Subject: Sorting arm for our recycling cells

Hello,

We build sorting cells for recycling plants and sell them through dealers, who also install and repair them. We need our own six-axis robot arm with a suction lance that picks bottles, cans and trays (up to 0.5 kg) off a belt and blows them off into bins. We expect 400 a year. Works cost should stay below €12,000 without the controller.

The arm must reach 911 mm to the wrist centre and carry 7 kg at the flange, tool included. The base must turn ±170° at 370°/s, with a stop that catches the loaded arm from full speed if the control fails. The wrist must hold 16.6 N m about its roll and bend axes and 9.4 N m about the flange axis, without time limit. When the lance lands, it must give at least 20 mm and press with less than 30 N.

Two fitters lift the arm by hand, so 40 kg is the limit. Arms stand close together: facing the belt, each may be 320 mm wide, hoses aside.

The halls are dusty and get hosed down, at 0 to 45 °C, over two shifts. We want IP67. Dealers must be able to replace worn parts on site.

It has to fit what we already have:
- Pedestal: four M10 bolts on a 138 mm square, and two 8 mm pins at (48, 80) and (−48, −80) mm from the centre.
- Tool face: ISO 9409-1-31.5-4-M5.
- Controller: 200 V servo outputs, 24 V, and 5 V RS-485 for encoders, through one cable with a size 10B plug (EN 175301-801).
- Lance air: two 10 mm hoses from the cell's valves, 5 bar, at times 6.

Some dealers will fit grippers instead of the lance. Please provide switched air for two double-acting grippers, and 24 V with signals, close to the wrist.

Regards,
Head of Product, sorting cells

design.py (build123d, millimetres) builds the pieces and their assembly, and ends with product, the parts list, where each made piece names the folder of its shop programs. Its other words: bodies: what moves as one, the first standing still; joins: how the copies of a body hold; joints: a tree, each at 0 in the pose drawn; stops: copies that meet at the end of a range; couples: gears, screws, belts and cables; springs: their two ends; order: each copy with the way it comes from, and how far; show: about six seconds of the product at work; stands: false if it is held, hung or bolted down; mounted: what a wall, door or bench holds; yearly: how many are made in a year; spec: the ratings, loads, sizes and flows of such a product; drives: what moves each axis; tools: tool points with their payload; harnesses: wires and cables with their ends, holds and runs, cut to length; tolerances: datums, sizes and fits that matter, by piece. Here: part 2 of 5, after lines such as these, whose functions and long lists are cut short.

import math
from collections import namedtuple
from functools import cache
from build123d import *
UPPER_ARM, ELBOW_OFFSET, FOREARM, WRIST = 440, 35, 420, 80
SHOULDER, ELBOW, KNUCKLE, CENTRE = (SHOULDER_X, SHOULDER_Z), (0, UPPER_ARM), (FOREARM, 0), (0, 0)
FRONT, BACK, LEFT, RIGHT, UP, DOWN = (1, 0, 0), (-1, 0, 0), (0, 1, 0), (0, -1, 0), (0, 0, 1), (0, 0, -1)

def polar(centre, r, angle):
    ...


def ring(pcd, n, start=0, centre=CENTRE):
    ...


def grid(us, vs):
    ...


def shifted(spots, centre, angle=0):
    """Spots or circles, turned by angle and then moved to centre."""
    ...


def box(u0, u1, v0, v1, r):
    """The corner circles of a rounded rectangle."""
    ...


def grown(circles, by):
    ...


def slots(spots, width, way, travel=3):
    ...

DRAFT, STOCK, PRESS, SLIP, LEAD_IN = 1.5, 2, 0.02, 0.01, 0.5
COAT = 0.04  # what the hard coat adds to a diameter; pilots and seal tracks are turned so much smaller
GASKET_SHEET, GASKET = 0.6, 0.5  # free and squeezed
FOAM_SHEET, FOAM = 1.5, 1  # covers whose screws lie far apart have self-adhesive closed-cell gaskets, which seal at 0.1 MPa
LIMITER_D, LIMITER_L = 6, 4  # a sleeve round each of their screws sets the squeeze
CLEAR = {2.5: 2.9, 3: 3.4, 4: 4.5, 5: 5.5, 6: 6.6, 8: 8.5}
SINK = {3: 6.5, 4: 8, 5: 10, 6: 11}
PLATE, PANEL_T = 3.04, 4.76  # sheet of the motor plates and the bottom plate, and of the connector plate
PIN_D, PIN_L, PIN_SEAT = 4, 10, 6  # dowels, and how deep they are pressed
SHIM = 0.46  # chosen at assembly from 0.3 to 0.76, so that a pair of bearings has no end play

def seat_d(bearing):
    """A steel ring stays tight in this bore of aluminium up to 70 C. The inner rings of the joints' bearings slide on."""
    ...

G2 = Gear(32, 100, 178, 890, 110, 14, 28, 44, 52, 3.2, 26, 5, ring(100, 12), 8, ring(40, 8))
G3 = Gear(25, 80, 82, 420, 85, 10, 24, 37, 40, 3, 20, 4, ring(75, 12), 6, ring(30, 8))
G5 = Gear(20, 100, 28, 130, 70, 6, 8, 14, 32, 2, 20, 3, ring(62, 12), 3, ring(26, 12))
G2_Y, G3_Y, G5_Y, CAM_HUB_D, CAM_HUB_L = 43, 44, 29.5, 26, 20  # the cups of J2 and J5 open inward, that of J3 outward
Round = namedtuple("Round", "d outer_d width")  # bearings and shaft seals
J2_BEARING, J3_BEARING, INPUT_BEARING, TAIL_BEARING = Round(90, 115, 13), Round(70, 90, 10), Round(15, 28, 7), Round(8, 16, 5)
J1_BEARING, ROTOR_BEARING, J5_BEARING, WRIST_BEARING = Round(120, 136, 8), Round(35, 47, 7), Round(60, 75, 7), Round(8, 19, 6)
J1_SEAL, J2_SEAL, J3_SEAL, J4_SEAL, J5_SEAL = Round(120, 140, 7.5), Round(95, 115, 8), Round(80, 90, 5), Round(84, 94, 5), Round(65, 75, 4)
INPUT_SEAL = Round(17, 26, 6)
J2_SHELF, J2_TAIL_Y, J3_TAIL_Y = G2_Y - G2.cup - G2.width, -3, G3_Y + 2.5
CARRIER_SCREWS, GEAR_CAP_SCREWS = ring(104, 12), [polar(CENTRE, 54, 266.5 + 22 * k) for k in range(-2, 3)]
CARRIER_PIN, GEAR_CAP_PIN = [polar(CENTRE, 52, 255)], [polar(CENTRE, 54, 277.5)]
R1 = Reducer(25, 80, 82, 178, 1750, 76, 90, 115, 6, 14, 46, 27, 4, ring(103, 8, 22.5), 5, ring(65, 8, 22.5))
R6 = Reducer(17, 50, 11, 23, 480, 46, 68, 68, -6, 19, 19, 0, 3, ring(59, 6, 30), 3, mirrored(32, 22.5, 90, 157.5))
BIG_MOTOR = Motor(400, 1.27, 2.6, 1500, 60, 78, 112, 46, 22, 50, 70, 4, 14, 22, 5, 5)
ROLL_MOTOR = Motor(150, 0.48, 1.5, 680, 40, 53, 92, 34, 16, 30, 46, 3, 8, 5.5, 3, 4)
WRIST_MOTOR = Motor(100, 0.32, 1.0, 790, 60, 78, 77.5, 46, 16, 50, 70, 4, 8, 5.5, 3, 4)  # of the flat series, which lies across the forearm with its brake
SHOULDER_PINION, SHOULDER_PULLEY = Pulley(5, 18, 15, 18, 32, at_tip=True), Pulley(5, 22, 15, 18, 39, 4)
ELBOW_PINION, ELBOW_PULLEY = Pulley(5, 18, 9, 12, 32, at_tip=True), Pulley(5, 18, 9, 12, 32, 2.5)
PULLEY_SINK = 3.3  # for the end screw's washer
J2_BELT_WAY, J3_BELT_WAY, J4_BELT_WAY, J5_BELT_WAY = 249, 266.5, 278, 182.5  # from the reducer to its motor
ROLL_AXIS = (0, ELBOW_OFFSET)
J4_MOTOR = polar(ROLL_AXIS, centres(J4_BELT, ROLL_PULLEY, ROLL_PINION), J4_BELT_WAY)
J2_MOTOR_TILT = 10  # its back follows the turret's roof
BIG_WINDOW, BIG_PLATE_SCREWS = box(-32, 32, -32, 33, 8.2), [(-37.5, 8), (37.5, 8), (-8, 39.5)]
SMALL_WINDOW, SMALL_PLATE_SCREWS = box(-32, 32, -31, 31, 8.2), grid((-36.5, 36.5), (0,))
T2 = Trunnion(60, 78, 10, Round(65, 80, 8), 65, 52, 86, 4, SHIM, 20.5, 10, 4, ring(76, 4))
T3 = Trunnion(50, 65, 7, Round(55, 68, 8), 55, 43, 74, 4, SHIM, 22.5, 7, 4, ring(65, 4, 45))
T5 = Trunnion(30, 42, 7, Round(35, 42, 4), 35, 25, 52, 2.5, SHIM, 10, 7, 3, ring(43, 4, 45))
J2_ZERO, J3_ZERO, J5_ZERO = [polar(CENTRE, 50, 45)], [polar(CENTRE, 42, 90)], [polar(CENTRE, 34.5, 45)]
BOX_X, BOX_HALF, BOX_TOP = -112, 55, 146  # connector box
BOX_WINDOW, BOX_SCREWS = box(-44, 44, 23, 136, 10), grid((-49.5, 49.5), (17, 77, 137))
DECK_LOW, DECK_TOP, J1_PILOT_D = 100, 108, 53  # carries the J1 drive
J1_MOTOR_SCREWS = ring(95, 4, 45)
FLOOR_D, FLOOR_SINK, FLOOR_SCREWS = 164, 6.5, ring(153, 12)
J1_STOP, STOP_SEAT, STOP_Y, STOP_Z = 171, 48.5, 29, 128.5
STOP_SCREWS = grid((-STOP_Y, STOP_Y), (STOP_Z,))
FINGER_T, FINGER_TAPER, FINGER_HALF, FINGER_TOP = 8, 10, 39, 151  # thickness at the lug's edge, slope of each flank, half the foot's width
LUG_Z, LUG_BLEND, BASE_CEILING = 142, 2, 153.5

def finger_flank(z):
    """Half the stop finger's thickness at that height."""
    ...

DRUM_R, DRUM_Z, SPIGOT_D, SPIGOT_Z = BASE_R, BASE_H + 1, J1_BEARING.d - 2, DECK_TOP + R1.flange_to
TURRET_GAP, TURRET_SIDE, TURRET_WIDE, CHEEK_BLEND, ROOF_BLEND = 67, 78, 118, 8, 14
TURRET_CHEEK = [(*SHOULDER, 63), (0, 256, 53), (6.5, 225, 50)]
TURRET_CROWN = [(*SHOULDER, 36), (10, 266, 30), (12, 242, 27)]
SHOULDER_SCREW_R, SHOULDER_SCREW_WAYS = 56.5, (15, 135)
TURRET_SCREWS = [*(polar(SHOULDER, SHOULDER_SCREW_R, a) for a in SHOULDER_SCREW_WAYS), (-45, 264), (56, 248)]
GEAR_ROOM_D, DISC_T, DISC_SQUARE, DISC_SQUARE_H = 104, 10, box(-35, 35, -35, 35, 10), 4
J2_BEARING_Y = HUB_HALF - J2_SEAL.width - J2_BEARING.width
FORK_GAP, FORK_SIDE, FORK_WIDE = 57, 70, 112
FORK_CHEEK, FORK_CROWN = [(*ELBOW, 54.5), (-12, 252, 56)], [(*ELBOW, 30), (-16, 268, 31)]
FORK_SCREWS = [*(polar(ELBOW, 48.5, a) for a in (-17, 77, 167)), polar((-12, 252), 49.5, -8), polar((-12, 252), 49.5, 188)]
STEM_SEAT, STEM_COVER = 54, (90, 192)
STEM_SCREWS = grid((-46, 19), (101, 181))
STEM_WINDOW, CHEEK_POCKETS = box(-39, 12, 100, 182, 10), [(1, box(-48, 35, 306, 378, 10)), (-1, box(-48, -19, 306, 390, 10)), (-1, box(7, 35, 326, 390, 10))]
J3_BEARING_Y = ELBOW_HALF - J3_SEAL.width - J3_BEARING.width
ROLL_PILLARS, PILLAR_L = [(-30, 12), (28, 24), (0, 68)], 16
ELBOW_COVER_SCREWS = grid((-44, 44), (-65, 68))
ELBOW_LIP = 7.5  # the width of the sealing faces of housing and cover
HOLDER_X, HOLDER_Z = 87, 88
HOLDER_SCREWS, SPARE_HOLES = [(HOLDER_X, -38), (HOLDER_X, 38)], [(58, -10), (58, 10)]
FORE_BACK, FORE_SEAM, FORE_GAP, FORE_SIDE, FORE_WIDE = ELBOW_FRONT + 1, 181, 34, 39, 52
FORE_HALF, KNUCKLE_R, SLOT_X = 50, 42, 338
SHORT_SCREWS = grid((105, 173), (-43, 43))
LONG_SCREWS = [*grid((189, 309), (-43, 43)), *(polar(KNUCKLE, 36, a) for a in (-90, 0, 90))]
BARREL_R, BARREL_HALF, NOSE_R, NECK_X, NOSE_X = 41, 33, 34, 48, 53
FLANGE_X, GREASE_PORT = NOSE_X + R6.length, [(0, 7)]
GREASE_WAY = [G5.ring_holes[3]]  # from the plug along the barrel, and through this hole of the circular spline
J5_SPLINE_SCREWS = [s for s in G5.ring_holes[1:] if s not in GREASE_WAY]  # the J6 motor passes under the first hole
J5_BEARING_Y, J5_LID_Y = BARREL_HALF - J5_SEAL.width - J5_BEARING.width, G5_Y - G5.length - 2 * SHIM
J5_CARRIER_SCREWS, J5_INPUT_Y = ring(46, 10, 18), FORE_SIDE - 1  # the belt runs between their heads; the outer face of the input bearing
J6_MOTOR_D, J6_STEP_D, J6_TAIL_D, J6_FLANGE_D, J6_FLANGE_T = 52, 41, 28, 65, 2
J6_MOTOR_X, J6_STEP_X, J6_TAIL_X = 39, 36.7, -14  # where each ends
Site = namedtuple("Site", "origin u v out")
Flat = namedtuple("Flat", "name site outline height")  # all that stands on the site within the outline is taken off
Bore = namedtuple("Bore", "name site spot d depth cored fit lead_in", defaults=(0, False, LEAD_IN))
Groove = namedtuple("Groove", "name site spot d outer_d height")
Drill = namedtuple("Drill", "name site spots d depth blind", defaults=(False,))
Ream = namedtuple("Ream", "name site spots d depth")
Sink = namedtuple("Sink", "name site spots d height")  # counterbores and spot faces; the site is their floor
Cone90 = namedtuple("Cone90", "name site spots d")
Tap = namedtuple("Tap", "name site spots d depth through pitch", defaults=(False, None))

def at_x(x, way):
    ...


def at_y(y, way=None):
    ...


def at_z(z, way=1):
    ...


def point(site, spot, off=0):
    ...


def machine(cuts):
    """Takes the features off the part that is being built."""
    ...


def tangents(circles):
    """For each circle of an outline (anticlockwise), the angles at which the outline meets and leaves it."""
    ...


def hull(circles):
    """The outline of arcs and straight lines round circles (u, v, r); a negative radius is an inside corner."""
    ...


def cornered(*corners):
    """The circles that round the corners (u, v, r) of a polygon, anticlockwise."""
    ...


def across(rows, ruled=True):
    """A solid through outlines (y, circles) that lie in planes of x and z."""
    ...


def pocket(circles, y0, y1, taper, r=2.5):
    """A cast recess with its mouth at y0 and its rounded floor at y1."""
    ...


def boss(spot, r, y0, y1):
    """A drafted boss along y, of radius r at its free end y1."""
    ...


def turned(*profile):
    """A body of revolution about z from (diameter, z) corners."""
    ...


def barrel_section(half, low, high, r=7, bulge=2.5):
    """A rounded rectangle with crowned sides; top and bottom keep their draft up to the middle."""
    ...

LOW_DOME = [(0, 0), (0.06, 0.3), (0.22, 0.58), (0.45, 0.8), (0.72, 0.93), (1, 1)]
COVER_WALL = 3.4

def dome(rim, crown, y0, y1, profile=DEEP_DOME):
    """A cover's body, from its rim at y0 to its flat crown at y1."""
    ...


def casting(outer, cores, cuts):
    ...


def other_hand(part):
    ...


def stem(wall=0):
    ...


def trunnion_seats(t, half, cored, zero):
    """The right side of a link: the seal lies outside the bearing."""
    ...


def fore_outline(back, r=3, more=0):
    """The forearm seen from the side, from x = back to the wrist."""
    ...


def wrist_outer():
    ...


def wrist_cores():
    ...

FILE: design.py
WRIST_CUTS = [
    *(Flat("side face", at_y(side * BARREL_HALF), box(-44, 54, -44, 44, 1), 4) for side in (1, -1)),
    Bore("seat of seal and bearing", at_y(BARREL_HALF), CENTRE, seat_d(J5_BEARING), BARREL_HALF - J5_BEARING_Y, 62, True),
    Bore("seat of the circular spline", at_y(J5_BEARING_Y), CENTRE, G5.d, J5_BEARING_Y - J5_LID_Y, 50, True),
    Tap("circular spline screws", at_y(J5_LID_Y), J5_SPLINE_SCREWS, G5.ring_m, 7),
    Flat("window where the J6 motor passes", at_y(J5_LID_Y - 3), box(21, 34.4, -9, 9, 3.3), 3),
    Drill("grease way", at_y(J5_LID_Y), GREASE_WAY, 2.5, 8, True),
    *trunnion_seats(T5, BARREL_HALF, 35, J5_ZERO),
    Flat("neck face", at_x(NECK_X, 1), box(-37, 37, -37, 37, 1), 4),
    Bore("seat of the J6 motor", at_x(NECK_X, 1), CENTRE, J6_MOTOR_D, NECK_X - J6_MOTOR_X + 0.3, 24, True),
    Bore("room of its step", at_x(J6_MOTOR_X - 0.3, 1), CENTRE, J6_STEP_D + 1, J6_MOTOR_X - J6_STEP_X, 24),
    Bore("way of its tail", at_x(J6_STEP_X - 0.3, 1), CENTRE, J6_TAIL_D + 1, 17, 24),
    Tap("J6 reducer screws", at_x(NECK_X, 1), R6.flange_holes, 3, 6.5),
    Sink("face of the grease plug", at_z(BARREL_R - 1), GREASE_PORT, 9, 3),
    Tap("grease plug", at_z(BARREL_R - 1), GREASE_PORT, 6, 7.6),
]


def make_wrist_body():
    return casting(wrist_outer(), wrist_cores(), WRIST_CUTS)


# ================================================================ covers; drawn for the left side
def hollow_cover(outer, inner, screws, boss_r, y0, y1):
    with BuildPart() as cover:
        add(outer)
        add(inner - [boss(s, boss_r, y1, y0 - 3) for s in screws], mode=Mode.SUBTRACT)
    return cover.part


def cover_cuts(rim_y, outline, screws, m, grip, height):
    us, vs = [[p[k] for c, (a, b) in zip(outline, tangents(outline)) for p in (polar(c, c[2], a + (b - a) * t / 12) for t in range(13))] for k in (0, 1)]
    return [Flat("rim", at_y(rim_y, -1), box(round(min(us)) - 6, round(max(us)) + 6, round(min(vs)) - 6, round(max(vs)) + 6, 1), 3),
            Drill("screw holes", at_y(rim_y, -1), screws, CLEAR[m], grip + 1),
            Sink("screw pockets", at_y(rim_y + grip), screws, SINK[m], height)]


def notched(cuts):
    """The forearm's screws sit in notches that are open to the cover's edge, and at a corner to both edges."""
    def outline(x, z):
        if x >= FOREARM:
            return [(x, z, 3.5), (*polar((x, z), 8, math.degrees(math.atan2(z, x - FOREARM))), 3.5)]
        seam = min((FORE_BACK, FORE_SEAM), key=lambda s: abs(s - x))
        (x0, x1), (z0, z1) = sorted((x, seam)) if abs(seam - x) < 10 else (x - 0.5, x + 0.5), sorted((z, math.copysign(FORE_HALF + 1, z)))
        return box(x0 - 3.5, x1 + 3.5, z0 - 3.5, z1 + 3.5, 3.5)

    *others, sink = cuts
    return [*others, *(Flat("screw notch", sink.site, outline(*spot), sink.height) for spot in sink.spots)]


TURRET_RIM, FORK_RIM, STEM_RIM, FORE_RIM = TURRET_SIDE + FOAM, FORK_SIDE + FOAM, STEM_SEAT + GASKET, FORE_SIDE + GASKET
DEEP_GRIP, STEM_GRIP, FORE_GRIP, ELBOW_GRIP = 18, 3.5, 3, 5  # metal under the screws' heads


def deep_cover(rim, crown, y0, y1, screws):
    return hollow_cover(dome(rim, crown, y0 - 1.5, y1), dome(grown(rim, -COVER_WALL), grown(crown, -1.4), y0 - 2.5, y1 - COVER_WALL), screws, 5.2, y0, y1)


@cache
def turret_cover_blank():
    return deep_cover(TURRET_CHEEK, TURRET_CROWN, TURRET_RIM, TURRET_WIDE, TURRET_SCREWS)


@cache
def fork_cover_blank():
    return deep_cover(FORK_CHEEK, FORK_CROWN, FORK_RIM, FORK_WIDE, FORK_SCREWS)


@cache
def stem_cover_blank():
    with BuildPart() as cover:
        add(stem())
        add(across([(STEM_RIM - 1.5, box(-80, 66, *STEM_COVER, 2)), (70, grown(box(-80, 66, *STEM_COVER, 2), -0.5))]), mode=Mode.INTERSECT)
        add(pocket(STEM_WINDOW, STEM_RIM - 2, 59, 2), mode=Mode.SUBTRACT)
    return cover.part


SHORT_RIM, LONG_RIM = box(FORE_BACK + 0.5, FORE_SEAM - 0.4, -FORE_HALF, FORE_HALF, 3), fore_outline(FORE_SEAM + 0.4)


@cache
def short_cover_blank():
    outer = dome(SHORT_RIM, box(FORE_BACK + 2.5, FORE_SEAM - 2.4, -32, 32, 3), FORE_RIM - 1.5, FORE_WIDE - 1.5, LOW_DOME)
    return outer - pocket(box(110, 170, -35, 35, 10), FORE_RIM - 2, FORE_WIDE - 1.5 - COVER_WALL, 4)


@cache
def long_cover_blank():
    shoulder = fore_outline(FORE_SEAM + 2.4, more=-9)
    with BuildPart() as cover:
        add(dome(LONG_RIM, shoulder, FORE_RIM - 1.5, FORE_WIDE - 4, LOW_DOME))
        add(across([(FORE_WIDE - 6, grown(LONG_PANEL, 4)), (FORE_WIDE - 1, grown(LONG_PANEL, 0)), (FORE_WIDE, grown(LONG_PANEL, -2.5))]))
        add(pocket(grown(LONG_PANEL, 0.5), FORE_RIM - 2, FORE_WIDE - COVER_WALL, 4), mode=Mode.SUBTRACT)
        add(pocket(box(193, 250, -36, 36, 9), FORE_RIM - 2.2, FORE_WIDE - 4 - COVER_WALL, 2), mode=Mode.SUBTRACT)
    return cover.part


LONG_PANEL = [(*KNUCKLE, 30), (238, 12, 26), (238, -12, 26)]
ELBOW_RIM, ELBOW_COVER_H = (54, -75, 78.5), 26


@cache
def elbow_cover_blank():
    """Lies on z = 0, with x across the arm."""
    def shell(wall, low):
        half, v0, v1 = ELBOW_RIM
        rows = [(low, 0, 0, 7), (3, 0.4, 0.4, 7), (ELBOW_COVER_H - 3, 15, 32, 14), (ELBOW_COVER_H - 0.8, 17.5, 36.5, 13), (ELBOW_COVER_H, 21, 42, 11)]
        return Solid.make_loft([Plane.XY.offset(z - wall * (0.4 if k == 1 else k > 1)) * barrel_section(half - a - wall * (1 - k / 5),
                v0 + b + wall * (1 - k / 5 * (k > 1)), v1 - b - wall * (1 - k / 5 * (k > 1)), r) for k, (z, a, b, r) in enumerate(rows)], True)
    half, v0, v1 = ELBOW_RIM
    mouth = Solid.extrude(Plane.XY.offset(-3) * Face(barrel_section(half - ELBOW_LIP, v0 + ELBOW_LIP, v1 - ELBOW_LIP)), (0, 0, 40))
    return shell(0, -1.5) - ((shell(4.2, -2) & mouth) - [Solid.make_cone(7, 8.5, 40, Plane.XY.offset(-3)).moved(Pos(*s)) for s in ELBOW_COVER_SCREWS])


def limiter_seats(rim, screws):
    return Sink("seats of the limiters", rim._replace(origin=point(rim, CENTRE, FOAM - LIMITER_L)), screws, LIMITER_D, LIMITER_L - FOAM)


TURRET_COVER_CUTS = [*cover_cuts(TURRET_RIM, TURRET_CHEEK, TURRET_SCREWS, 4, DEEP_GRIP, 22), limiter_seats(at_y(TURRET_RIM, -1), TURRET_SCREWS)]
FORK_COVER_CUTS = [*cover_cuts(FORK_RIM, FORK_CHEEK, FORK_SCREWS, 4, DEEP_GRIP, 24), Bore("room of the J3 gear", at_y(FORK_RIM, -1), ELBOW, G3.d + 3, 8.5, 80),
                   limiter_seats(at_y(FORK_RIM, -1), FORK_SCREWS)]
STEM_COVER_CUTS = cover_cuts(STEM_RIM, box(-62, 42, *STEM_COVER, 2), STEM_SCREWS, 4, STEM_GRIP, 6)
SHORT_COVER_CUTS = notched(cover_cuts(FORE_RIM, SHORT_RIM, SHORT_SCREWS, 3, FORE_GRIP, 9))
LONG_COVER_CUTS = notched(cover_cuts(FORE_RIM, LONG_RIM, LONG_SCREWS, 3, FORE_GRIP, 10))
ELBOW_COVER_CUTS = [Flat("rim", at_z(0, -1), box(-60, 60, -81, 85, 1), 3), Drill("screw holes", at_z(0, -1), ELBOW_COVER_SCREWS, CLEAR[4], ELBOW_GRIP + 1),
                    Sink("screw pockets", at_z(ELBOW_GRIP), ELBOW_COVER_SCREWS, 9, 14), limiter_seats(at_z(0, -1), ELBOW_COVER_SCREWS)]


@cache
def make_turret_cover_left():
    return casting(turret_cover_blank(), [], TURRET_COVER_CUTS)


@cache
def make_fork_cover_left():
    return casting(fork_cover_blank(), [], FORK_COVER_CUTS)


@cache
def make_stem_cover_left():
    return casting(stem_cover_blank(), [], STEM_COVER_CUTS)


@cache
def make_short_cover():
    return casting(short_cover_blank(), [], SHORT_COVER_CUTS)


@cache
def make_long_cover():
    return casting(long_cover_blank(), [], LONG_COVER_CUTS)


def make_elbow_cover():
    return casting(elbow_cover_blank(), [], ELBOW_COVER_CUTS)


def make_turret_cover_right():
    return other_hand(make_turret_cover_left())


def make_fork_cover_right():
    return other_hand(make_fork_cover_left())


def make_stem_cover_right():
    return other_hand(make_stem_cover_left())


# ================================================================ turned pieces
def lathed(profile, cuts=()):
    with BuildPart() as piece:
        add(turned(*profile))
        machine(cuts)
    return piece.part


def trunnion_profile(t):
    """The flange bears on z = 0; the pilot, a shoulder and the journal follow. The seal runs on its hard coat."""
    pilot, step, mouth = t.pilot_d - 0.03 - COAT, t.shim + t.reach, min(t.flange_t - 1, 2)
    end = step + t.journal
    return [(t.bore + 2 * mouth, -t.flange_t), (t.flange_d - 1, -t.flange_t), (t.flange_d, 0.5 - t.flange_t), (t.flange_d, 0), (pilot, 0), (pilot, step - 1.5),
            (pilot - 1.2, step), (t.d - SLIP, step), (t.d - SLIP, end - 1), (t.d - 1, end), (t.bore + 3, end), (t.bore, end - 1.5), (t.bore, mouth - t.flange_t)]


def trunnion_cuts(t):
    face = at_z(-t.flange_t, -1)
    return [Drill("screw holes", face, t.holes, CLEAR[t.screw_m], t.flange_t), *([Cone90("screw heads", face, t.holes, 6.8)] if t is T5 else [])]


def make_j2_trunnion():
    return lathed(trunnion_profile(T2), trunnion_cuts(T2))


def make_j3_trunnion():
    return lathed(trunnion_profile(T3), trunnion_cuts(T3))


def make_j5_trunnion():
    return lathed(trunnion_profile(T5), trunnion_cuts(T5))


# The J2 gear carrier holds the flexspline still, carries the hub's left bearing, and closes the oil room. Its flange bears on z = 0
CARRIER_D, CARRIER_T, CARRIER_END, CARRIER_FLOOR = 112, 4.5, TURRET_SIDE - G2_Y, 27.5
CARRIER_STEP, RETAINERS, OIL_PORTS = TURRET_SIDE - J2_BEARING_Y - J2_BEARING.width, ring(37, 2, J2_BELT_WAY), [polar(CENTRE, 34, a) for a in (-25, J2_BELT_WAY)]
J2_CARRIER = [(INPUT_BEARING.outer_d + 1 - PRESS, -CARRIER_T), (CARRIER_D - 1, -CARRIER_T), (CARRIER_D, 0.5 - CARRIER_T), (CARRIER_D, 0),
              (J2_SEAL.d - 0.03 - COAT, 0), (J2_SEAL.d - 0.03 - COAT, CARRIER_STEP - 1.5),
              (J2_SEAL.d - 1.2, CARRIER_STEP), (J2_BEARING.d - SLIP, CARRIER_STEP), (J2_BEARING.d - SLIP, CARRIER_END - 2), (J2_BEARING.d - 1, CARRIER_END - 1.5),
              (G2.boss_d + 2, CARRIER_END - 1.5),
              (G2.boss_d + 2, CARRIER_END), (G2.bore - 0.03, CARRIER_END), (G2.bore - 0.03, CARRIER_END + 2.2), (G2.bore - 1, CARRIER_END + 2.7), (19, CARRIER_END + 2.7),
              (19, 9), (INPUT_SEAL.outer_d, 9),
              (INPUT_SEAL.outer_d, INPUT_BEARING.width - CARRIER_T), (INPUT_BEARING.outer_d - PRESS, INPUT_BEARING.width - CARRIER_T),
              (INPUT_BEARING.outer_d - PRESS, 0.5 - CARRIER_T)]
J2_CARRIER_CUTS = [Groove("recess", at_z(CARRIER_FLOOR, -1), CENTRE, G2.boss_d + 2, 83, CARRIER_FLOOR + CARRIER_T),
                   *(Flat("notch for the cover's boss", at_z(0.5, -1), [(*polar(CENTRE, SHOULDER_SCREW_R, a), 8)], CARRIER_T + 0.5) for a in SHOULDER_SCREW_WAYS),
                   Drill("screw holes", at_z(-CARRIER_T, -1), CARRIER_SCREWS, CLEAR[4], CARRIER_T), Tap("bearing retainers", at_z(-CARRIER_T, -1), RETAINERS, 4, 8.2),
                   Tap("level plug and drain plug", at_z(CARRIER_FLOOR, -1), OIL_PORTS, 6, 6, True), Ream("dowel hole", at_z(-CARRIER_T, -1), CARRIER_PIN, PIN_D, CARRIER_T),
                   Tap("flexspline screws", at_z(CARRIER_END), G2.boss_holes, G2.boss_m, 15)]

# The J2 output disc is bonded into the hub and drives it by a square; the circular spline is screwed to its face at z = 0
J2_DISC = [(0, -DISC_T - DISC_SQUARE_H), (93, -DISC_T - DISC_SQUARE_H), (93, -DISC_T), (G2.d - 1, -DISC_T), (G2.d - 0.04, 0.5 - DISC_T), (G2.d - 0.04, -0.5),
           (G2.d - 1, 0), (0, 0)]
J2_DISC_CUTS = [Bore("room of the wave generator", at_z(0), CENTRE, 88, J2_SHELF - J2_TAIL_Y),
                Bore("seat of the tail bearing", at_z(J2_TAIL_Y - J2_SHELF), CENTRE, TAIL_BEARING.outer_d + 0.02, TAIL_BEARING.width + 1, 0, True),
                Groove("recess", at_z(-8, -1), CENTRE, 26, 60, 6), Tap("circular spline screws", at_z(0), G2.ring_holes, G2.ring_m, DISC_T, True)]

# The J3 gear sleeve carries the elbow's left bearing round the flexspline; the circular spline lies on z = 0
J3_SPLINE_Y = G3_Y + G3.cup
SLEEVE_L = J3_SPLINE_Y - J3_BEARING_Y
SLEEVE_STEP = SLEEVE_L - J3_BEARING.width
J3_SLEEVE = [(67, 0), (G3.d - 1, 0), (G3.d - 0.03 - COAT, 0.5), (G3.d - 0.03 - COAT, 9.5), (G3.d - 1, 10), (J3_SEAL.d - COAT, 10),
             (J3_SEAL.d - COAT, SLEEVE_STEP - 1.2), (J3_SEAL.d - 1, SLEEVE_STEP - 0.5), (75, SLEEVE_STEP - 0.5),
             (75, SLEEVE_STEP), (J3_BEARING.d - SLIP, SLEEVE_STEP), (J3_BEARING.d - SLIP, SLEEVE_L - 0.5), (J3_BEARING.d - 1, SLEEVE_L), (66, SLEEVE_L), (66, 0.5)]
J3_SLEEVE_CUTS = [Tap("circular spline screws", at_z(0, -1), G3.ring_holes, G3.ring_m, 7.2)]

# The J3 gear cap holds the circular spline against turning, and the input bearing. It lies on the cheek at z = 0, and z points inward
J3_INPUT_Y, J2_INPUT_Y = FORK_SIDE + BIG_MOTOR.shoulder - ELBOW_PULLEY.hub, TURRET_SIDE + CARRIER_T  # outer faces of the input bearings
GEAR_CAP_T, GEAR_CAP_H, GEAR_CAP_SINK = 12, J3_INPUT_Y + 2 - FORK_SIDE, J3_SPLINE_Y + G3.width - FORK_SIDE
GEAR_CAP_OUTLINE = [(0, 0, 46), (*GEAR_CAP_SCREWS[0], 6.5), (*polar(CENTRE, 9, J3_BELT_WAY), 52.5), (*GEAR_CAP_SCREWS[-1], 6.5)]
J3_GREASE_PORTS = ring(52, 2)
GEAR_CAP_CUTS = [Bore("seat of the circular spline", at_z(0), CENTRE, G3.d, GEAR_CAP_SINK, 0, True), Bore("room of the flexspline", at_z(-GEAR_CAP_SINK), CENTRE, 67, 1),
                 Bore("bearing seat", at_z(-GEAR_CAP_SINK - 1), CENTRE, INPUT_BEARING.outer_d - PRESS, GEAR_CAP_H - GEAR_CAP_SINK - 3, 0, True),
                 Bore("way of the pulley's hub", at_z(2 - GEAR_CAP_H), CENTRE, 25.5, 2.5),
                 *(Flat("notch for the cover's boss", at_z(-GEAR_CAP_T - 0.5), [(u, v - UPPER_ARM, 9)], GEAR_CAP_T + 0.5) for u, v in FORK_SCREWS[:3]),
                 Drill("screw holes", at_z(0), GEAR_CAP_SCREWS, CLEAR[5], GEAR_CAP_T),
                 Drill("circular spline screws", at_z(-GEAR_CAP_SINK), G3.ring_holes, CLEAR[G3.ring_m], GEAR_CAP_T - GEAR_CAP_SINK),
                 Groove("face round the bearing boss", at_z(-GEAR_CAP_T, -1), CENTRE, 38, 166, GEAR_CAP_H - GEAR_CAP_T),
                 Ream("dowel hole", at_z(-GEAR_CAP_T, -1), GEAR_CAP_PIN, PIN_D, GEAR_CAP_T),
                 Tap("grease inlet and outlet", at_z(-GEAR_CAP_T, -1), J3_GREASE_PORTS, 5, GEAR_CAP_T - GEAR_CAP_SINK - 1, True)]
KEY_L, KEY_SINK = 10, 3  # DIN 6885 A 5 x 5
Shaft = namedtuple("Shaft", "tail cam bearing pulley")  # the y at which each seat ends outward, and the pulley
S2, S3 = Shaft(J2_TAIL_Y, G2_Y - G2.length + CAM_HUB_L, J2_INPUT_Y, SHOULDER_PULLEY), Shaft(J3_TAIL_Y, G3_Y + G3.length, J3_INPUT_Y, ELBOW_PULLEY)


def shaft_end(s):
    return s.bearing + s.pulley.hub + s.pulley.width - PULLEY_SINK - 0.3


def key_seats(s):
    return [(0, s.cam - CAM_HUB_L / 2), (0, (s.bearing + shaft_end(s)) / 2 - 0.4)]


def shaft_profile(s):
    """Tail journal, seat of the wave generator, collar, main journal, seat of the pulley. On J2 the collar is the oil seal's track, hardened and plunge-ground."""
    start, tail, seat, journal, collar = s.tail - TAIL_BEARING.width, TAIL_BEARING.d + 0.005, BIG_MOTOR.shaft_d - 0.03, INPUT_BEARING.d + 0.01, s.bearing - INPUT_BEARING.width
    return [(0, start), (tail - 1, start), (tail, start + 0.5), (tail, s.tail), (10, s.tail), (10, s.cam - CAM_HUB_L), (seat - 1, s.cam - CAM_HUB_L),
            (seat, s.cam - CAM_HUB_L + 0.5), (seat, s.cam),
            (INPUT_SEAL.d, s.cam), (INPUT_SEAL.d, collar - 0.5), (INPUT_SEAL.d - 0.4, collar), (journal, collar), (journal, s.bearing - 0.8), (seat, s.bearing - 0.3),
            (seat, shaft_end(s) - 0.5),
            (seat - 1, shaft_end(s)), (0, shaft_end(s))]


def shaft_cuts(s):
    return [*(Flat("keyway", at_x(BIG_MOTOR.shaft_d / 2 - KEY_SINK, 1), slot, KEY_SINK + 0.6)
              for slot in slots(key_seats(s), BIG_MOTOR.key + 0.02, 90, KEY_L - BIG_MOTOR.key)),
            Tap("end screw", at_z(shaft_end(s)), [CENTRE], BIG_MOTOR.end_m, 11)]


def boss_ring_t(g):
    return max(g.boss_m / 2, 2)


def boss_ring_profile(g):
    """The flexspline's screws clamp through it; its edge keeps off the diaphragm."""
    return [(g.bore, 0), (g.boss_d - 1, 0), (g.boss_d + 1, 1), (g.boss_d + 1, boss_ring_t(g)), (g.bore, boss_ring_t(g))]


def boss_ring_cuts(g):
    return [Drill("screw holes", at_z(boss_ring_t(g)), g.boss_holes, CLEAR[g.boss_m], boss_ring_t(g))]


def make_j2_gear_carrier():
    return lathed(J2_CARRIER, J2_CARRIER_CUTS)


def make_j2_output_disc():
    with BuildPart() as disc:
        add(turned((0, -DISC_T), *J2_DISC[3:]))
        with BuildSketch(Plane.XY.offset(-DISC_T)):
            add(Face(hull(DISC_SQUARE)))
        extrude(amount=-DISC_SQUARE_H)
        machine(J2_DISC_CUTS)
    return disc.part


def make_j3_gear_sleeve():
    return lathed(J3_SLEEVE, J3_SLEEVE_CUTS)


def make_j3_gear_cap():
    with BuildPart() as cap:
        with BuildSketch():
            add(Face(hull(GEAR_CAP_OUTLINE)))
        extrude(amount=-GEAR_CAP_H)
        machine(GEAR_CAP_CUTS)
    return cap.part


def make_j2_input_shaft():
    return lathed(shaft_profile(S2), shaft_cuts(S2))


def make_j3_input_shaft():
    return lathed(shaft_profile(S3), shaft_cuts(S3))


def make_j2_boss_ring():
    return lathed(boss_ring_profile(G2), boss_ring_cuts(G2))


def make_j3_boss_ring():
    return lathed(boss_ring_profile(G3), boss_ring_cuts(G3))


def make_j5_boss_ring():
    return lathed(boss_ring_profile(G5), boss_ring_cuts(G5))


# The J1 motor hangs under the base's deck on four long screws, and comes apart without breaking a bond.
# Its end plate carries the rotor's tail bearing, and its cup centres brake, encoder and cable guide. All are drawn at their heights in the base
STATOR_D, STATOR_BORE, STATOR_Z, STATOR_L, ROTOR_BORE = 85, 63, 71.5, 13, 51
J1_HOUSING_D, J1_HOUSING_Z, ROTOR_BEARING_Z = 105, 63, 60.5
BRAKE_TOP, ENCODER_TOP, GUIDE_TOP, GUIDE_Z, J1_GUIDE_END, BRAKE_D = 58, 44, 37, 33, 157, 78
BRAKE_SCREWS, ROTOR_SCREWS, J1_TIE, EARTH_AT = ring(70, 3), ring(42, 4), (-30, 0), polar(CENTRE, 47.5, 205)
J1_INPUT_D, ROTOR_HEAD_Z, DISC_BORE, DISC_FLAT, RING_BORE, RING_TOP, RING_SCREW_Z = 48, 80, 32, 15.1, 30, 43, 40.5
ENCODER_WAY, BRAKE_WAY = 150, 275  # of their leads
J1_HOUSING = [(STATOR_D + 1.04, J1_HOUSING_Z), (J1_HOUSING_D - 1, J1_HOUSING_Z), (J1_HOUSING_D, J1_HOUSING_Z + 0.5), (J1_HOUSING_D, DECK_LOW - 0.5),
              (J1_HOUSING_D - 1, DECK_LOW), (J1_PILOT_D - 0.03, DECK_LOW), (J1_PILOT_D - 0.03, DECK_LOW + 2.5), (J1_PILOT_D - 1, DECK_LOW + 3),
              (J1_INPUT_D + 1.5, DECK_LOW + 3), (J1_INPUT_D + 1.5, DECK_LOW - 4), (83, DECK_LOW - 4), (83, STATOR_Z + STATOR_L),
              (STATOR_D + 0.04, STATOR_Z + STATOR_L), (STATOR_D + 0.04, J1_HOUSING_Z + 0.5)]
J1_HOUSING_CUTS = [Drill("room of the reducer's screws", at_z(DECK_LOW - 4, -1), R1.out_holes, 9.5, 4),
                   Drill("motor screws", at_z(J1_HOUSING_Z, -1), J1_MOTOR_SCREWS, CLEAR[4], DECK_LOW - J1_HOUSING_Z),
                   Drill("way of the leads", at_x(-J1_HOUSING_D / 2, -1), [(0, STATOR_Z - 3)], 6, 11)]

J1_END_PLATE = [(43, BRAKE_TOP), (BRAKE_D + 0.03, BRAKE_TOP), (BRAKE_D + 0.03, GUIDE_Z + 1.5), (BRAKE_D + 1, GUIDE_Z + 1), (BRAKE_D + 5, GUIDE_Z + 1),
                (BRAKE_D + 5, BRAKE_TOP), (J1_HOUSING_D - 1, BRAKE_TOP), (J1_HOUSING_D, BRAKE_TOP + 0.5), (J1_HOUSING_D, J1_HOUSING_Z), (STATOR_D, J1_HOUSING_Z),
                (STATOR_D, J1_HOUSING_Z + 1.5), (STATOR_D - 1, J1_HOUSING_Z + 2), (56, J1_HOUSING_Z + 2), (56, ROTOR_BEARING_Z + ROTOR_BEARING.width),
                (seat_d(ROTOR_BEARING) + 1, ROTOR_BEARING_Z + ROTOR_BEARING.width), (seat_d(ROTOR_BEARING), ROTOR_BEARING_Z + ROTOR_BEARING.width - 0.5),
                (seat_d(ROTOR_BEARING), ROTOR_BEARING_Z), (43, ROTOR_BEARING_Z)]
J1_END_PLATE_CUTS = [*(Flat("slot for a lead or a key", at_z(top, -1), slots([polar(CENTRE, BRAKE_D / 2 + 1, way)], 7, way, 5)[0], top - GUIDE_Z - 1)
                       for way, top in ((ENCODER_WAY, ENCODER_TOP), (180, ENCODER_TOP), (BRAKE_WAY, BRAKE_TOP - 4))),
                     Drill("screw holes", at_z(J1_HOUSING_Z), J1_MOTOR_SCREWS, CLEAR[4], 5), Tap("brake screws", at_z(J1_HOUSING_Z + 2), BRAKE_SCREWS, 3, 7, True),
                     Tap("earth screw", at_z(J1_HOUSING_Z), [EARTH_AT], 4, 5, True)]
J1_ROTOR_SHAFT = [(R1.bore, 38), (RING_BORE - 1, 38), (RING_BORE - 0.02, 38.5), (RING_BORE - 0.02, RING_TOP), (DISC_BORE - 0.04, RING_TOP),
                  (DISC_BORE - 0.04, BRAKE_TOP + 1), (ROTOR_BEARING.d - 1, BRAKE_TOP + 1), (ROTOR_BEARING.d - SLIP, BRAKE_TOP + 1.5), (ROTOR_BEARING.d - SLIP, 70),
                  (ROTOR_BORE - 1.04, 70), (ROTOR_BORE - 0.04, 70.5), (ROTOR_BORE - 0.04, 85.5), (53, 85.5), (53, 88), (J1_INPUT_D, 88), (J1_INPUT_D, DECK_LOW),
                  (30.97, DECK_LOW), (30.97, DECK_LOW + 1.5), (29.97, DECK_LOW + 2), (R1.bore, DECK_LOW + 2)]
J1_ROTOR_SHAFT_CUTS = [*(Flat("flat for the brake disc", at_z(BRAKE_TOP - 1, -1), shifted(box(DISC_FLAT, 29, -12, 12, 6.5), CENTRE, a), BRAKE_TOP - 1 - RING_TOP)
                         for a in (0, 180)),
                       Sink("screw heads", at_z(ROTOR_HEAD_Z, -1), ROTOR_SCREWS, 6, 10),
                       Drill("screw holes", at_z(DECK_LOW), ROTOR_SCREWS, CLEAR[3], DECK_LOW - ROTOR_HEAD_Z)]

# The cable guides keep the harness off the spinning hollow shafts. That of J4 is piloted in the back of its reducer, at z = 0
J1_GUIDE = [(28, GUIDE_Z), (BRAKE_D - 0.05, GUIDE_Z), (BRAKE_D - 0.05, GUIDE_TOP - 0.5), (BRAKE_D - 1, GUIDE_TOP), (25.4, GUIDE_TOP), (25.4, J1_GUIDE_END - 0.5),
            (24.8, J1_GUIDE_END), (23.6, J1_GUIDE_END), (22, J1_GUIDE_END - 3), (22, GUIDE_Z + 5), (23.2, GUIDE_Z + 2)]
J1_GUIDE_CUTS = [Drill("screw holes", at_z(GUIDE_Z, -1), BRAKE_SCREWS, CLEAR[3], GUIDE_TOP - GUIDE_Z),
                 Tap("tie screw", at_z(GUIDE_Z, -1), [J1_TIE], 3, GUIDE_TOP - GUIDE_Z, True)]
GUIDE_T, J4_GUIDE_L, J4_GUIDE_PILOT, J4_GUIDE_SCREWS = 3, 71, 36, ring(52, 3, 90)
J4_GUIDE = [(21, -GUIDE_T), (60, -GUIDE_T), (60, 0), (J4_GUIDE_PILOT - 0.03, 0), (J4_GUIDE_PILOT - 0.03, 1), (J4_GUIDE_PILOT - 0.6, 1.3), (18, 1.3), (18, J4_GUIDE_L),
            (17, J4_GUIDE_L), (16, J4_GUIDE_L - 2), (16, 1), (17, -1.5)]
J4_GUIDE_CUTS = [Drill("screw holes", at_z(-GUIDE_T, -1), J4_GUIDE_SCREWS, CLEAR[3], GUIDE_T)]

# The J5 gear carrier is screwed to the inside of the left cheek. It holds the flexspline still and carries the wrist's left bearing; z is the forearm's y.
# The two input bearings lie on either side of its web, which takes the gear's thrust both ways; the outer one also centres it in the cheek
J5_HUB_Y, J5_WEB_Y, J5_WEB_BORE, J5_RIM_BORE = 23.5, J5_INPUT_Y - WRIST_BEARING.width, 14, 53
J5_COLLAR_Y, END_PLAY = J5_HUB_Y + TAIL_BEARING.width, 0.05
J5_CARRIER = [(J5_RIM_BORE, J5_BEARING_Y), (J5_BEARING.d - 1, J5_BEARING_Y), (J5_BEARING.d - SLIP, J5_BEARING_Y + 0.5), (J5_BEARING.d - SLIP, BARREL_HALF - J5_SEAL.width),
              (J5_SEAL.d - COAT, BARREL_HALF - J5_SEAL.width), (J5_SEAL.d - COAT, FORE_GAP - 1.2), (J5_SEAL.d - 1, FORE_GAP), (WRIST_BEARING.outer_d + 0.6, FORE_GAP),
              (WRIST_BEARING.outer_d + SLIP, FORE_GAP - 0.3), (WRIST_BEARING.outer_d + SLIP, J5_WEB_Y), (16.5, J5_WEB_Y), (16.5, J5_WEB_Y - 0.5), (J5_WEB_BORE, J5_WEB_Y - 0.5),
              (J5_WEB_BORE, J5_COLLAR_Y + END_PLAY), (TAIL_BEARING.outer_d + SLIP, J5_COLLAR_Y + END_PLAY), (TAIL_BEARING.outer_d + SLIP, J5_HUB_Y + 0.3),
              (TAIL_BEARING.outer_d + 0.6, J5_HUB_Y), (J5_RIM_BORE, J5_HUB_Y)]
J5_CARRIER_CUTS = [Groove("room and pilot of the flexspline", at_z(G5_Y, -1), CENTRE, G5.bore - 0.03, J5_RIM_BORE, G5_Y - J5_BEARING_Y),
                   Groove("relief of its diaphragm", at_z(G5_Y + 0.4, -1), CENTRE, G5.boss_d + 2, J5_RIM_BORE, 0.4),
                   Tap("flexspline screws and cheek screws", at_z(FORE_GAP), G5.boss_holes + J5_CARRIER_SCREWS, 3, FORE_GAP - G5_Y, True)]

# One long screw through the hollow J5 input shaft draws wave generator, inner rings and pulley against its collar; a flat drives at each end
J5_SHAFT_START, J5_SHAFT_END, J5_DRAW_L, SHAFT_FLAT = 19.3, 43.3, 30, 0.7
J5_DRAW_Y = G5_Y - G5.length + 0.3 + J5_DRAW_L
J5_SHAFT = [(CLEAR[3], J5_SHAFT_START), (WRIST_BEARING.d - 1, J5_SHAFT_START), (WRIST_BEARING.d - SLIP, J5_SHAFT_START + 0.5), (WRIST_BEARING.d - SLIP, J5_COLLAR_Y),
            (10, J5_COLLAR_Y), (10, J5_WEB_Y), (WRIST_BEARING.d - SLIP, J5_WEB_Y), (WRIST_BEARING.d - SLIP, J5_SHAFT_END - 0.5),
            (WRIST_BEARING.d - 1, J5_SHAFT_END), (CLEAR[3], J5_SHAFT_END)]
J5_SHAFT_CUTS = [Flat("driving flat", at_x(WRIST_BEARING.d / 2 - SHAFT_FLAT - SLIP, 1), box(-8, 8, low, low + 8, 3.3), 1) for low in (J5_HUB_Y - 7.8, J5_INPUT_Y - 0.2)]


def make_j1_cable_guide():
    return lathed(J1_GUIDE, J1_GUIDE_CUTS)


def make_j4_cable_guide():
    return lathed(J4_GUIDE, J4_GUIDE_CUTS)


def make_j5_gear_carrier():
    return lathed(J5_CARRIER, J5_CARRIER_CUTS)


def make_j5_input_shaft():
    return lathed(J5_SHAFT, J5_SHAFT_CUTS)


def make_j1_motor_housing():
    return lathed(J1_HOUSING, J1_HOUSING_CUTS)


def make_j1_end_plate():
    return lathed(J1_END_PLATE, J1_END_PLATE_CUTS)


def make_j1_rotor_shaft():
    return lathed(J1_ROTOR_SHAFT, J1_ROTOR_SHAFT_CUTS)


# The J6 motor plate is a ring round the motor. The reducer's screws press it on the motor's flange, which lies on the wrist's neck at z = 0.
J6_PLATE_T = NOSE_X - NECK_X
J6_PLATE = [(J6_FLANGE_D + 0.3, 0.1), (2 * NOSE_R, 0.1), (2 * NOSE_R, J6_PLATE_T), (J6_MOTOR_D + 0.1, J6_PLATE_T), (J6_MOTOR_D + 0.1, J6_FLANGE_T + 0.5),
            (J6_MOTOR_D + 1.1, J6_FLANGE_T), (J6_FLANGE_D + 0.3, J6_FLANGE_T)]
J6_PLATE_CUTS = [Drill("screw holes", at_z(J6_PLATE_T), R6.flange_holes, CLEAR[3], J6_PLATE_T)]


def make_j6_motor_plate():
    return lathed(J6_PLATE, J6_PLATE_CUTS)


# Tool face to ISO 9409-1-31.5-4-M5, on z = 0
FLANGE_T, FLANGE_SCREWS, FLANGE_PIN = WRIST - FLANGE_X, ring(31.5, 4, 45), ring(31.5, 1)
FLANGE_SINK, FLANGE_SINK_D, J6_PIN = 3.3, 6, ring(32, 1, 180)  # narrow counterbores, for they lie between the standard's holes
FLANGE_RECESS, FLANGE_PILOT, PIN_ZONE = 20, 13.97, 0.02  # each pilot and the pin hole beside it are held to this position, so that both enter at once
TOOL_FLANGE = [(0, 4), (FLANGE_RECESS, 4), (FLANGE_RECESS, 0.5), (FLANGE_RECESS + 1, 0), (39, 0), (40, 0.5), (40, FLANGE_T), (FLANGE_PILOT, FLANGE_T),
               (FLANGE_PILOT, FLANGE_T + 1.5), (FLANGE_PILOT - 1, FLANGE_T + 2), (0, FLANGE_T + 2)]
TOOL_FLANGE_CUTS = [Tap("tool screws", at_z(0, -1), FLANGE_SCREWS, 5, FLANGE_T, True), Ream("pin hole", at_z(0, -1), FLANGE_PIN, 5, FLANGE_T),
                    Sink("screw heads", at_z(FLANGE_SINK, -1), R6.out_holes, FLANGE_SINK_D, FLANGE_SINK),
                    Drill("screw holes", at_z(FLANGE_SINK, -1), R6.out_holes, CLEAR[R6.out_m], FLANGE_T - FLANGE_SINK),
                    Ream("dowel to the reducer", at_z(0, -1), J6_PIN, PIN_D - PRESS, FLANGE_T)]


def make_tool_flange():
    return lathed(TOOL_FLANGE, TOOL_FLANGE_CUTS)


# ================================================================ flat pieces
Blank = namedtuple("Blank", "outline windows holes thickness")  # holes: (u, v, d)


def sized(spots, d):
    return [(*s, d) for s in spots]


def flat_piece(blank, cuts=()):
    with BuildPart() as piece:
        with BuildSketch():
            add(Face(hull(blank.outline)))
            for window in blank.windows:
                add(Face(hull(window)), mode=Mode.SUBTRACT)
            for u, v, d in blank.holes:
                with Locations((u, v)):
                    Circle(d / 2, mode=Mode.SUBTRACT)
        extrude(amount=blank.thickness)
        machine(cuts)
    return piece.part


def motor_holes(motor, centre=CENTRE):
    return [(*centre, motor.pilot_d + 0.3), *sized(ring(motor.pcd, 4, 45, centre), CLEAR[motor.screw_m])]


# The motor plates slide in their slots to tighten the belts
BIG_PLATE = [(24.7, -24.7, 4.8), (37.5, 8, 6.5), (24.7, 24.7, 11), (-8, 40, 7), (-24.7, 24.7, 12), (-37.5, 8, 6.5), (-24.7, -24.7, 4.8)]
J2_PLATE = Blank(BIG_PLATE, slots(BIG_PLATE_SCREWS, CLEAR[4], J2_BELT_WAY - J2_MOTOR_TILT), motor_holes(BIG_MOTOR), PLATE)
J3_PLATE = Blank(BIG_PLATE, slots(BIG_PLATE_SCREWS, CLEAR[4], J3_BELT_WAY), motor_holes(BIG_MOTOR), PLATE)
J4_TIE_SCREWS = [polar(ROLL_AXIS, 19, a) for a in (45, 135)]
J4_PLATE = Blank([(J4_MOTOR[0] + 16.3, J4_MOTOR[1] - 16.3, 5), (*ROLL_PILLARS[1], 6.3), (*ROLL_PILLARS[2], 8), (*ROLL_PILLARS[0], 7),
                  (J4_MOTOR[0] - 16.3, J4_MOTOR[1] - 16.3, 5)],
                 slots(ROLL_PILLARS, CLEAR[4], J4_BELT_WAY), [*motor_holes(ROLL_MOTOR, J4_MOTOR), (*ROLL_AXIS, 24)], PLATE)
J4_PLATE_CUTS = [Tap("tie bracket screws", at_z(PLATE), J4_TIE_SCREWS, 3, PLATE, True)]
J5_PLATE = Blank([(24.7, -24.7, 4.8), (36.5, 0, 6), (24.7, 24.7, 4.8), (-24.7, 24.7, 4.8), (-36.5, 0, 6), (-24.7, -24.7, 4.8)],
                 slots(SMALL_PLATE_SCREWS, CLEAR[4], J5_BELT_WAY), motor_holes(WRIST_MOTOR), PLATE)
BOTTOM_PLATE = Blank([(0, 0, FLOOR_D / 2)], [], sized(FLOOR_SCREWS, CLEAR[4]), PLATE)
J2_SHIM, J3_SHIM, J5_SHIM = (Blank([(0, 0, t.flange_d / 2)], [], [(0, 0, t.pilot_d + 0.4), *sized(t.holes, CLEAR[t.screw_m])], SHIM) for t in (T2, T3, T5))
# The lid under the J5 circular spline keeps the grease from the J6 motor; the spacer holds it off the flexspline's rim
J5_LID = Blank([(0, 0, G5.d / 2 - 0.15)], [], sized(J5_SPLINE_SCREWS + GREASE_WAY, CLEAR[3]), SHIM)
J5_SPACER = J5_LID._replace(holes=[*J5_LID.holes, (0, 0, 54)])

# The socket's cut-out and screws are those of a size 10B bulkhead housing to EN 175301-801.
SOCKET_AT, BATTERY_AT, AIR_INLETS, BOARD_AT = (-20, 69), (24, 113), [(13, 79), (33, 79)], (23, 50)
BONDED_SEAL = Round(12, 18, 1.5)  # under each air inlet
RELIEF_AT = (27, 32)
SOCKET_HOLES = grid((-16, 16), (-41.5, 41.5))
SOCKET_SCREWS, BATTERY_SCREWS = shifted(SOCKET_HOLES, SOCKET_AT), shifted([(-10, 20), (0, -20)], BATTERY_AT)
BOARD_SIZE, BOARD_HOLES, BOARD_T = (36, 34), [(-14, -13), (14, 13)], 1.6
BOARD_PILLARS = shifted(BOARD_HOLES, BOARD_AT)
BOX_OUTLINE = box(-BOX_HALF, BOX_HALF, 11, 143, 4)
CONNECTOR_PLATE = Blank(BOX_OUTLINE, [shifted(box(-17.5, 17.5, -32.5, 32.5, 2), SOCKET_AT), shifted(box(-16, 16, -16, 16, 7), BATTERY_AT)],
                        [*sized(BOX_SCREWS, CLEAR[4]), *sized(AIR_INLETS, 12.3)], PANEL_T)
CONNECTOR_PLATE_CUTS = [Tap("socket screws", at_z(PANEL_T), SOCKET_SCREWS, 4, PANEL_T, True),
                        Tap("battery box screws and board pillars", at_z(PANEL_T), BATTERY_SCREWS + BOARD_PILLARS, 3, PANEL_T, True),
                        Tap("relief valve", at_z(PANEL_T), [RELIEF_AT], 8, PANEL_T, True)]


def gasket(rim, window, screws, m):
    return Blank(rim, [window], sized(screws, m + 0.2), GASKET_SHEET)


def foam_gasket(rim, window, screws):
    return Blank(rim, [window], sized(screws, LIMITER_D), FOAM_SHEET)


def barrel_outline(half, low, high, corner=0):
    """It follows the elbow's crowned sides; a window's corners are cut off so far, to pass inside the screws."""
    h, a, b = half - 2.5, low + 2.5, high - 2.5
    ends = ([(h - corner, a - 1, 3), (h + 0.7, a + corner, 3)], [(h + 0.7, b - corner, 3), (h - corner, b + 1, 3)]) if corner else ([(h, a, 7)], [(h, b, 7)])
    side = [*ends[0], (half + 0.6, (low + high) / 2, 600), *ends[1]]
    return cornered(*side, (0, high + 0.6, 300), *((-u, v, r) for u, v, r in side[::-1]), (0, low - 0.6, 300))


def past_screws(circle, screws):
    """A gasket's window follows a circle, but passes inside each of the cover's screws."""
    outline = [circle]
    for u, v in screws:
        way = math.degrees(math.atan2(v - circle[1], u - circle[0]))
        before, after = ((*polar(circle, circle[2] - 2.8, way + side * math.degrees(10 / circle[2])), 3) for side in (-1, 1))
        outline += [before, (u, v, -SCREW_LAND), after, circle]
    return outline


SCREW_LAND = LIMITER_D / 2 + 3
TURRET_WINDOW = [*past_screws((*SHOULDER, CARRIER_D / 2 + 0.5), TURRET_SCREWS[:2]), (0, 256, 39.5), (6.5, 225, 46.4), (58.5, 234, 3), (*TURRET_SCREWS[3], -SCREW_LAND),
                 (70, 256, 3)]
FORK_WINDOW = [*past_screws((*ELBOW, 46.5), FORK_SCREWS[:3])[2:-1], *past_screws((-12, 252, 45.5), FORK_SCREWS[:2:-1])[1:-1], (42, 415, 3)]
TURRET_GASKET = foam_gasket(TURRET_CHEEK, TURRET_WINDOW, TURRET_SCREWS)
FORK_GASKET = foam_gasket(FORK_CHEEK, FORK_WINDOW, FORK_SCREWS)
STEM_GASKET = gasket(box(-54, 28, *STEM_COVER, 2), STEM_WINDOW, STEM_SCREWS, 4)
SHORT_GASKET = gasket(SHORT_RIM, box(111, 169, -37, 37, 9), SHORT_SCREWS, 3)
LONG_GASKET = gasket(LONG_RIM, [(*KNUCKLE, 30), (300, 0, 38), (202, 28, 9), (202, -28, 9), (300, 0, 38)], LONG_SCREWS, 3)
ELBOW_WINDOW = barrel_outline(ELBOW_RIM[0] - ELBOW_LIP, ELBOW_RIM[1] + ELBOW_LIP, ELBOW_RIM[2] - ELBOW_LIP, 11)
ELBOW_GASKET = foam_gasket(barrel_outline(*ELBOW_RIM), ELBOW_WINDOW, ELBOW_COVER_SCREWS)
BOX_GASKET = gasket(BOX_OUTLINE, BOX_WINDOW, BOX_SCREWS, 4)
FLOOR_GASKET = gasket(BOTTOM_PLATE.outline, [(0, 0, 70.5)], FLOOR_SCREWS, 4)


def make_j2_motor_plate():
    return flat_piece(J2_PLATE)


def make_j3_motor_plate():
    return flat_piece(J3_PLATE)


def make_j4_motor_plate():
    return flat_piece(J4_PLATE, J4_PLATE_CUTS)


def make_j5_motor_plate():
    return flat_piece(J5_PLATE)


def make_j2_shim():
    return flat_piece(J2_SHIM)


def make_j3_shim():
    return flat_piece(J3_SHIM)


def make_j5_shim():
    return flat_piece(J5_SHIM)


def make_j5_grease_lid():
    return flat_piece(J5_LID)


def make_j5_lid_spacer():
    return flat_piece(J5_SPACER)


def make_bottom_plate():
    return flat_piece(BOTTOM_PLATE)


def make_connector_plate():
    return flat_piece(CONNECTOR_PLATE, CONNECTOR_PLATE_CUTS)


def make_turret_gasket():
    return flat_piece(TURRET_GASKET)


def make_fork_gasket():
    return flat_piece(FORK_GASKET)


def make_stem_gasket():
    return flat_piece(STEM_GASKET)


def make_short_gasket():
    return flat_piece(SHORT_GASKET)


def make_long_gasket():
    return flat_piece(LONG_GASKET)


def make_elbow_gasket():
    return flat_piece(ELBOW_GASKET)


def make_connector_gasket():
    return flat_piece(BOX_GASKET)


def make_bottom_gasket():
    return flat_piece(FLOOR_GASKET)


def make_encoder_board():
    with BuildPart() as board:
        with BuildSketch():
            Rectangle(*BOARD_SIZE)
            with Locations(*BOARD_HOLES):
                Circle(1.6, mode=Mode.SUBTRACT)
        extrude(amount=BOARD_T)
    return board.part


# ================================================================ J1 stop; its foot is a saddle on the turret's spigot, with an ear for each screw
FINGER_LOW, FINGER_OUT, FINGER_CORNER = 111, 76, 1  # the foot's underside, outer radius and corner radius
FINGER_EAR, FINGER_EAR_TOP, FINGER_STEP = 60, 137, 121.5  # the face under the screws' heads, its top and its bottom
FINGER_ROOT_Z, FINGER_ROOT_R, FINGER_BACK = 126, 6.5, 60  # above its root the finger stands clear of the spigot
NOTCH_LOW, NOTCH_HIGH = (finger_flank(z) + FINGER_ROOT_R / math.cos(math.radians(FINGER_TAPER)) for z in (FINGER_ROOT_Z, BASE_CEILING))
FINGER_NOTCH = [(NOTCH_LOW, FINGER_ROOT_Z), (NOTCH_LOW, BASE_CEILING), (NOTCH_HIGH, BASE_CEILING)]
FINGER_CUTS = [
    *(cut for side in (1, -1) for cut in (
        Flat("top of an ear", at_z(FINGER_EAR_TOP), shifted(box(-21, 21, -18, 18, 10), (-FINGER_BACK, side * STOP_Y)), FINGER_TOP - FINGER_EAR_TOP),
        Flat("way of a screw head", at_x(-FINGER_EAR, -1), shifted(box(-19, 19, 0, 20, 6.5), (side * STOP_Y, FINGER_STEP)), FINGER_OUT - FINGER_EAR),
        Flat("flank of the finger", at_x(5 - FINGER_EAR, -1), [(side * y, z, FINGER_ROOT_R) for y, z in FINGER_NOTCH[::side]],
             FINGER_OUT - FINGER_EAR + 5))),
    Flat("back of the finger", at_z(FINGER_ROOT_Z), box(-FINGER_BACK, -46, -16, 16, 6.5), FINGER_TOP - FINGER_ROOT_Z),
    Drill("screw holes", at_x(-FINGER_EAR, -1), STOP_SCREWS, CLEAR[8], FINGER_EAR - STOP_SEAT),
]


def make_stop_finger():
    with BuildPart() as piece:
        with BuildSketch(Plane.XY.offset(FINGER_LOW)) as foot:
            Circle(FINGER_OUT)
            Circle(SPIGOT_D / 2, mode=Mode.SUBTRACT)
            Rectangle(2 * FINGER_OUT, 2 * FINGER_HALF, align=(Align.MAX, Align.CENTER), mode=Mode.INTERSECT)
            fillet(foot.vertices(), FINGER_CORNER)
        extrude(amount=FINGER_TOP - FINGER_LOW)
        machine(FINGER_CUTS)
    return piece.part


# ================================================================ printed pieces
J4_TIE_REACH, TIE_FOOT = 72, 3


def make_j4_tie_bracket():
    """Holds the harness on the J4 axis, far behind the hollow shaft. It lies on the motor plate at z = 0"""
    screws, end = [(u, v - ELBOW_OFFSET) for u, v in J4_TIE_SCREWS], -J4_TIE_REACH - 6
    with BuildPart() as bracket:
        with BuildSketch():
            add(Face(hull([(0, 0, 16), *sized(screws, 5), (-17, -1, 5)])))
            Circle(12, mode=Mode.SUBTRACT)
        extrude(amount=-TIE_FOOT)
        with BuildSketch(Plane.XZ.rotated((0, 0, 180))):
            Polygon((12.5, -TIE_FOOT), (6, end + 14), (6, end), (13, end), (13, end + 3), (11, end + 3), (11, end + 9), (13, end + 9), (21, -TIE_FOOT), align=None)
        extrude(amount=5, both=True)
        with Locations(*screws):
            Hole(1.9)
    return bracket.part


# The hose holder is drawn across the arm: its x and y are the elbow housing's y and z.
HOLDER_W, HOLDER_EYE, HOLDER_TILT, EYE_R, BUSH_D, BUSH_L = 16, (130, 122), 25, 26, 44, 40
EYE_SCREWS = grid((-30, 30), (0,))
HOSE_D = 10


def eye_face(off=0):
    along, out = (Vector(*polar(CENTRE, 1, HOLDER_TILT + a)) for a in (0, 90))
    return Site(Vector(*HOLDER_EYE) + out * off, along, Vector(DOWN), out)


HOLDER_OUTLINE = cornered((-56, HOLDER_Z, 1), (50, HOLDER_Z, 10), (152, 94, 22), (168.5, 128, 3), (*polar(HOLDER_EYE, 37.5, HOLDER_TILT), 1),
                          (*polar(HOLDER_EYE, -41, HOLDER_TILT), 6.5),
                          (83, 118, 3), (46, HOLDER_Z + 10, 8), (-56, HOLDER_Z + 10, 3))
HOLDER_HOLES = [(y, 0) for _, y in HOLDER_SCREWS]
HOLDER_CUTS = [Flat("seat of the bush", at_z(-HOLDER_W / 2 - 0.5), [(*HOLDER_EYE, BUSH_D / 2 - 3)], HOLDER_W + 0.5),
               Sink("screw heads", at_y(HOLDER_Z + 8), HOLDER_HOLES, SINK[5], 2.5),
               Drill("screw holes", at_y(HOLDER_Z + 8), HOLDER_HOLES, CLEAR[5], 8), Tap("cap screws", eye_face(), EYE_SCREWS, 4, 8.2)]


def make_hose_holder():
    with BuildPart() as holder:
        with BuildSketch():
            add(Face(hull(HOLDER_OUTLINE)))
        extrude(amount=HOLDER_W / 2, both=True)
        machine(HOLDER_CUTS)
    return holder.part
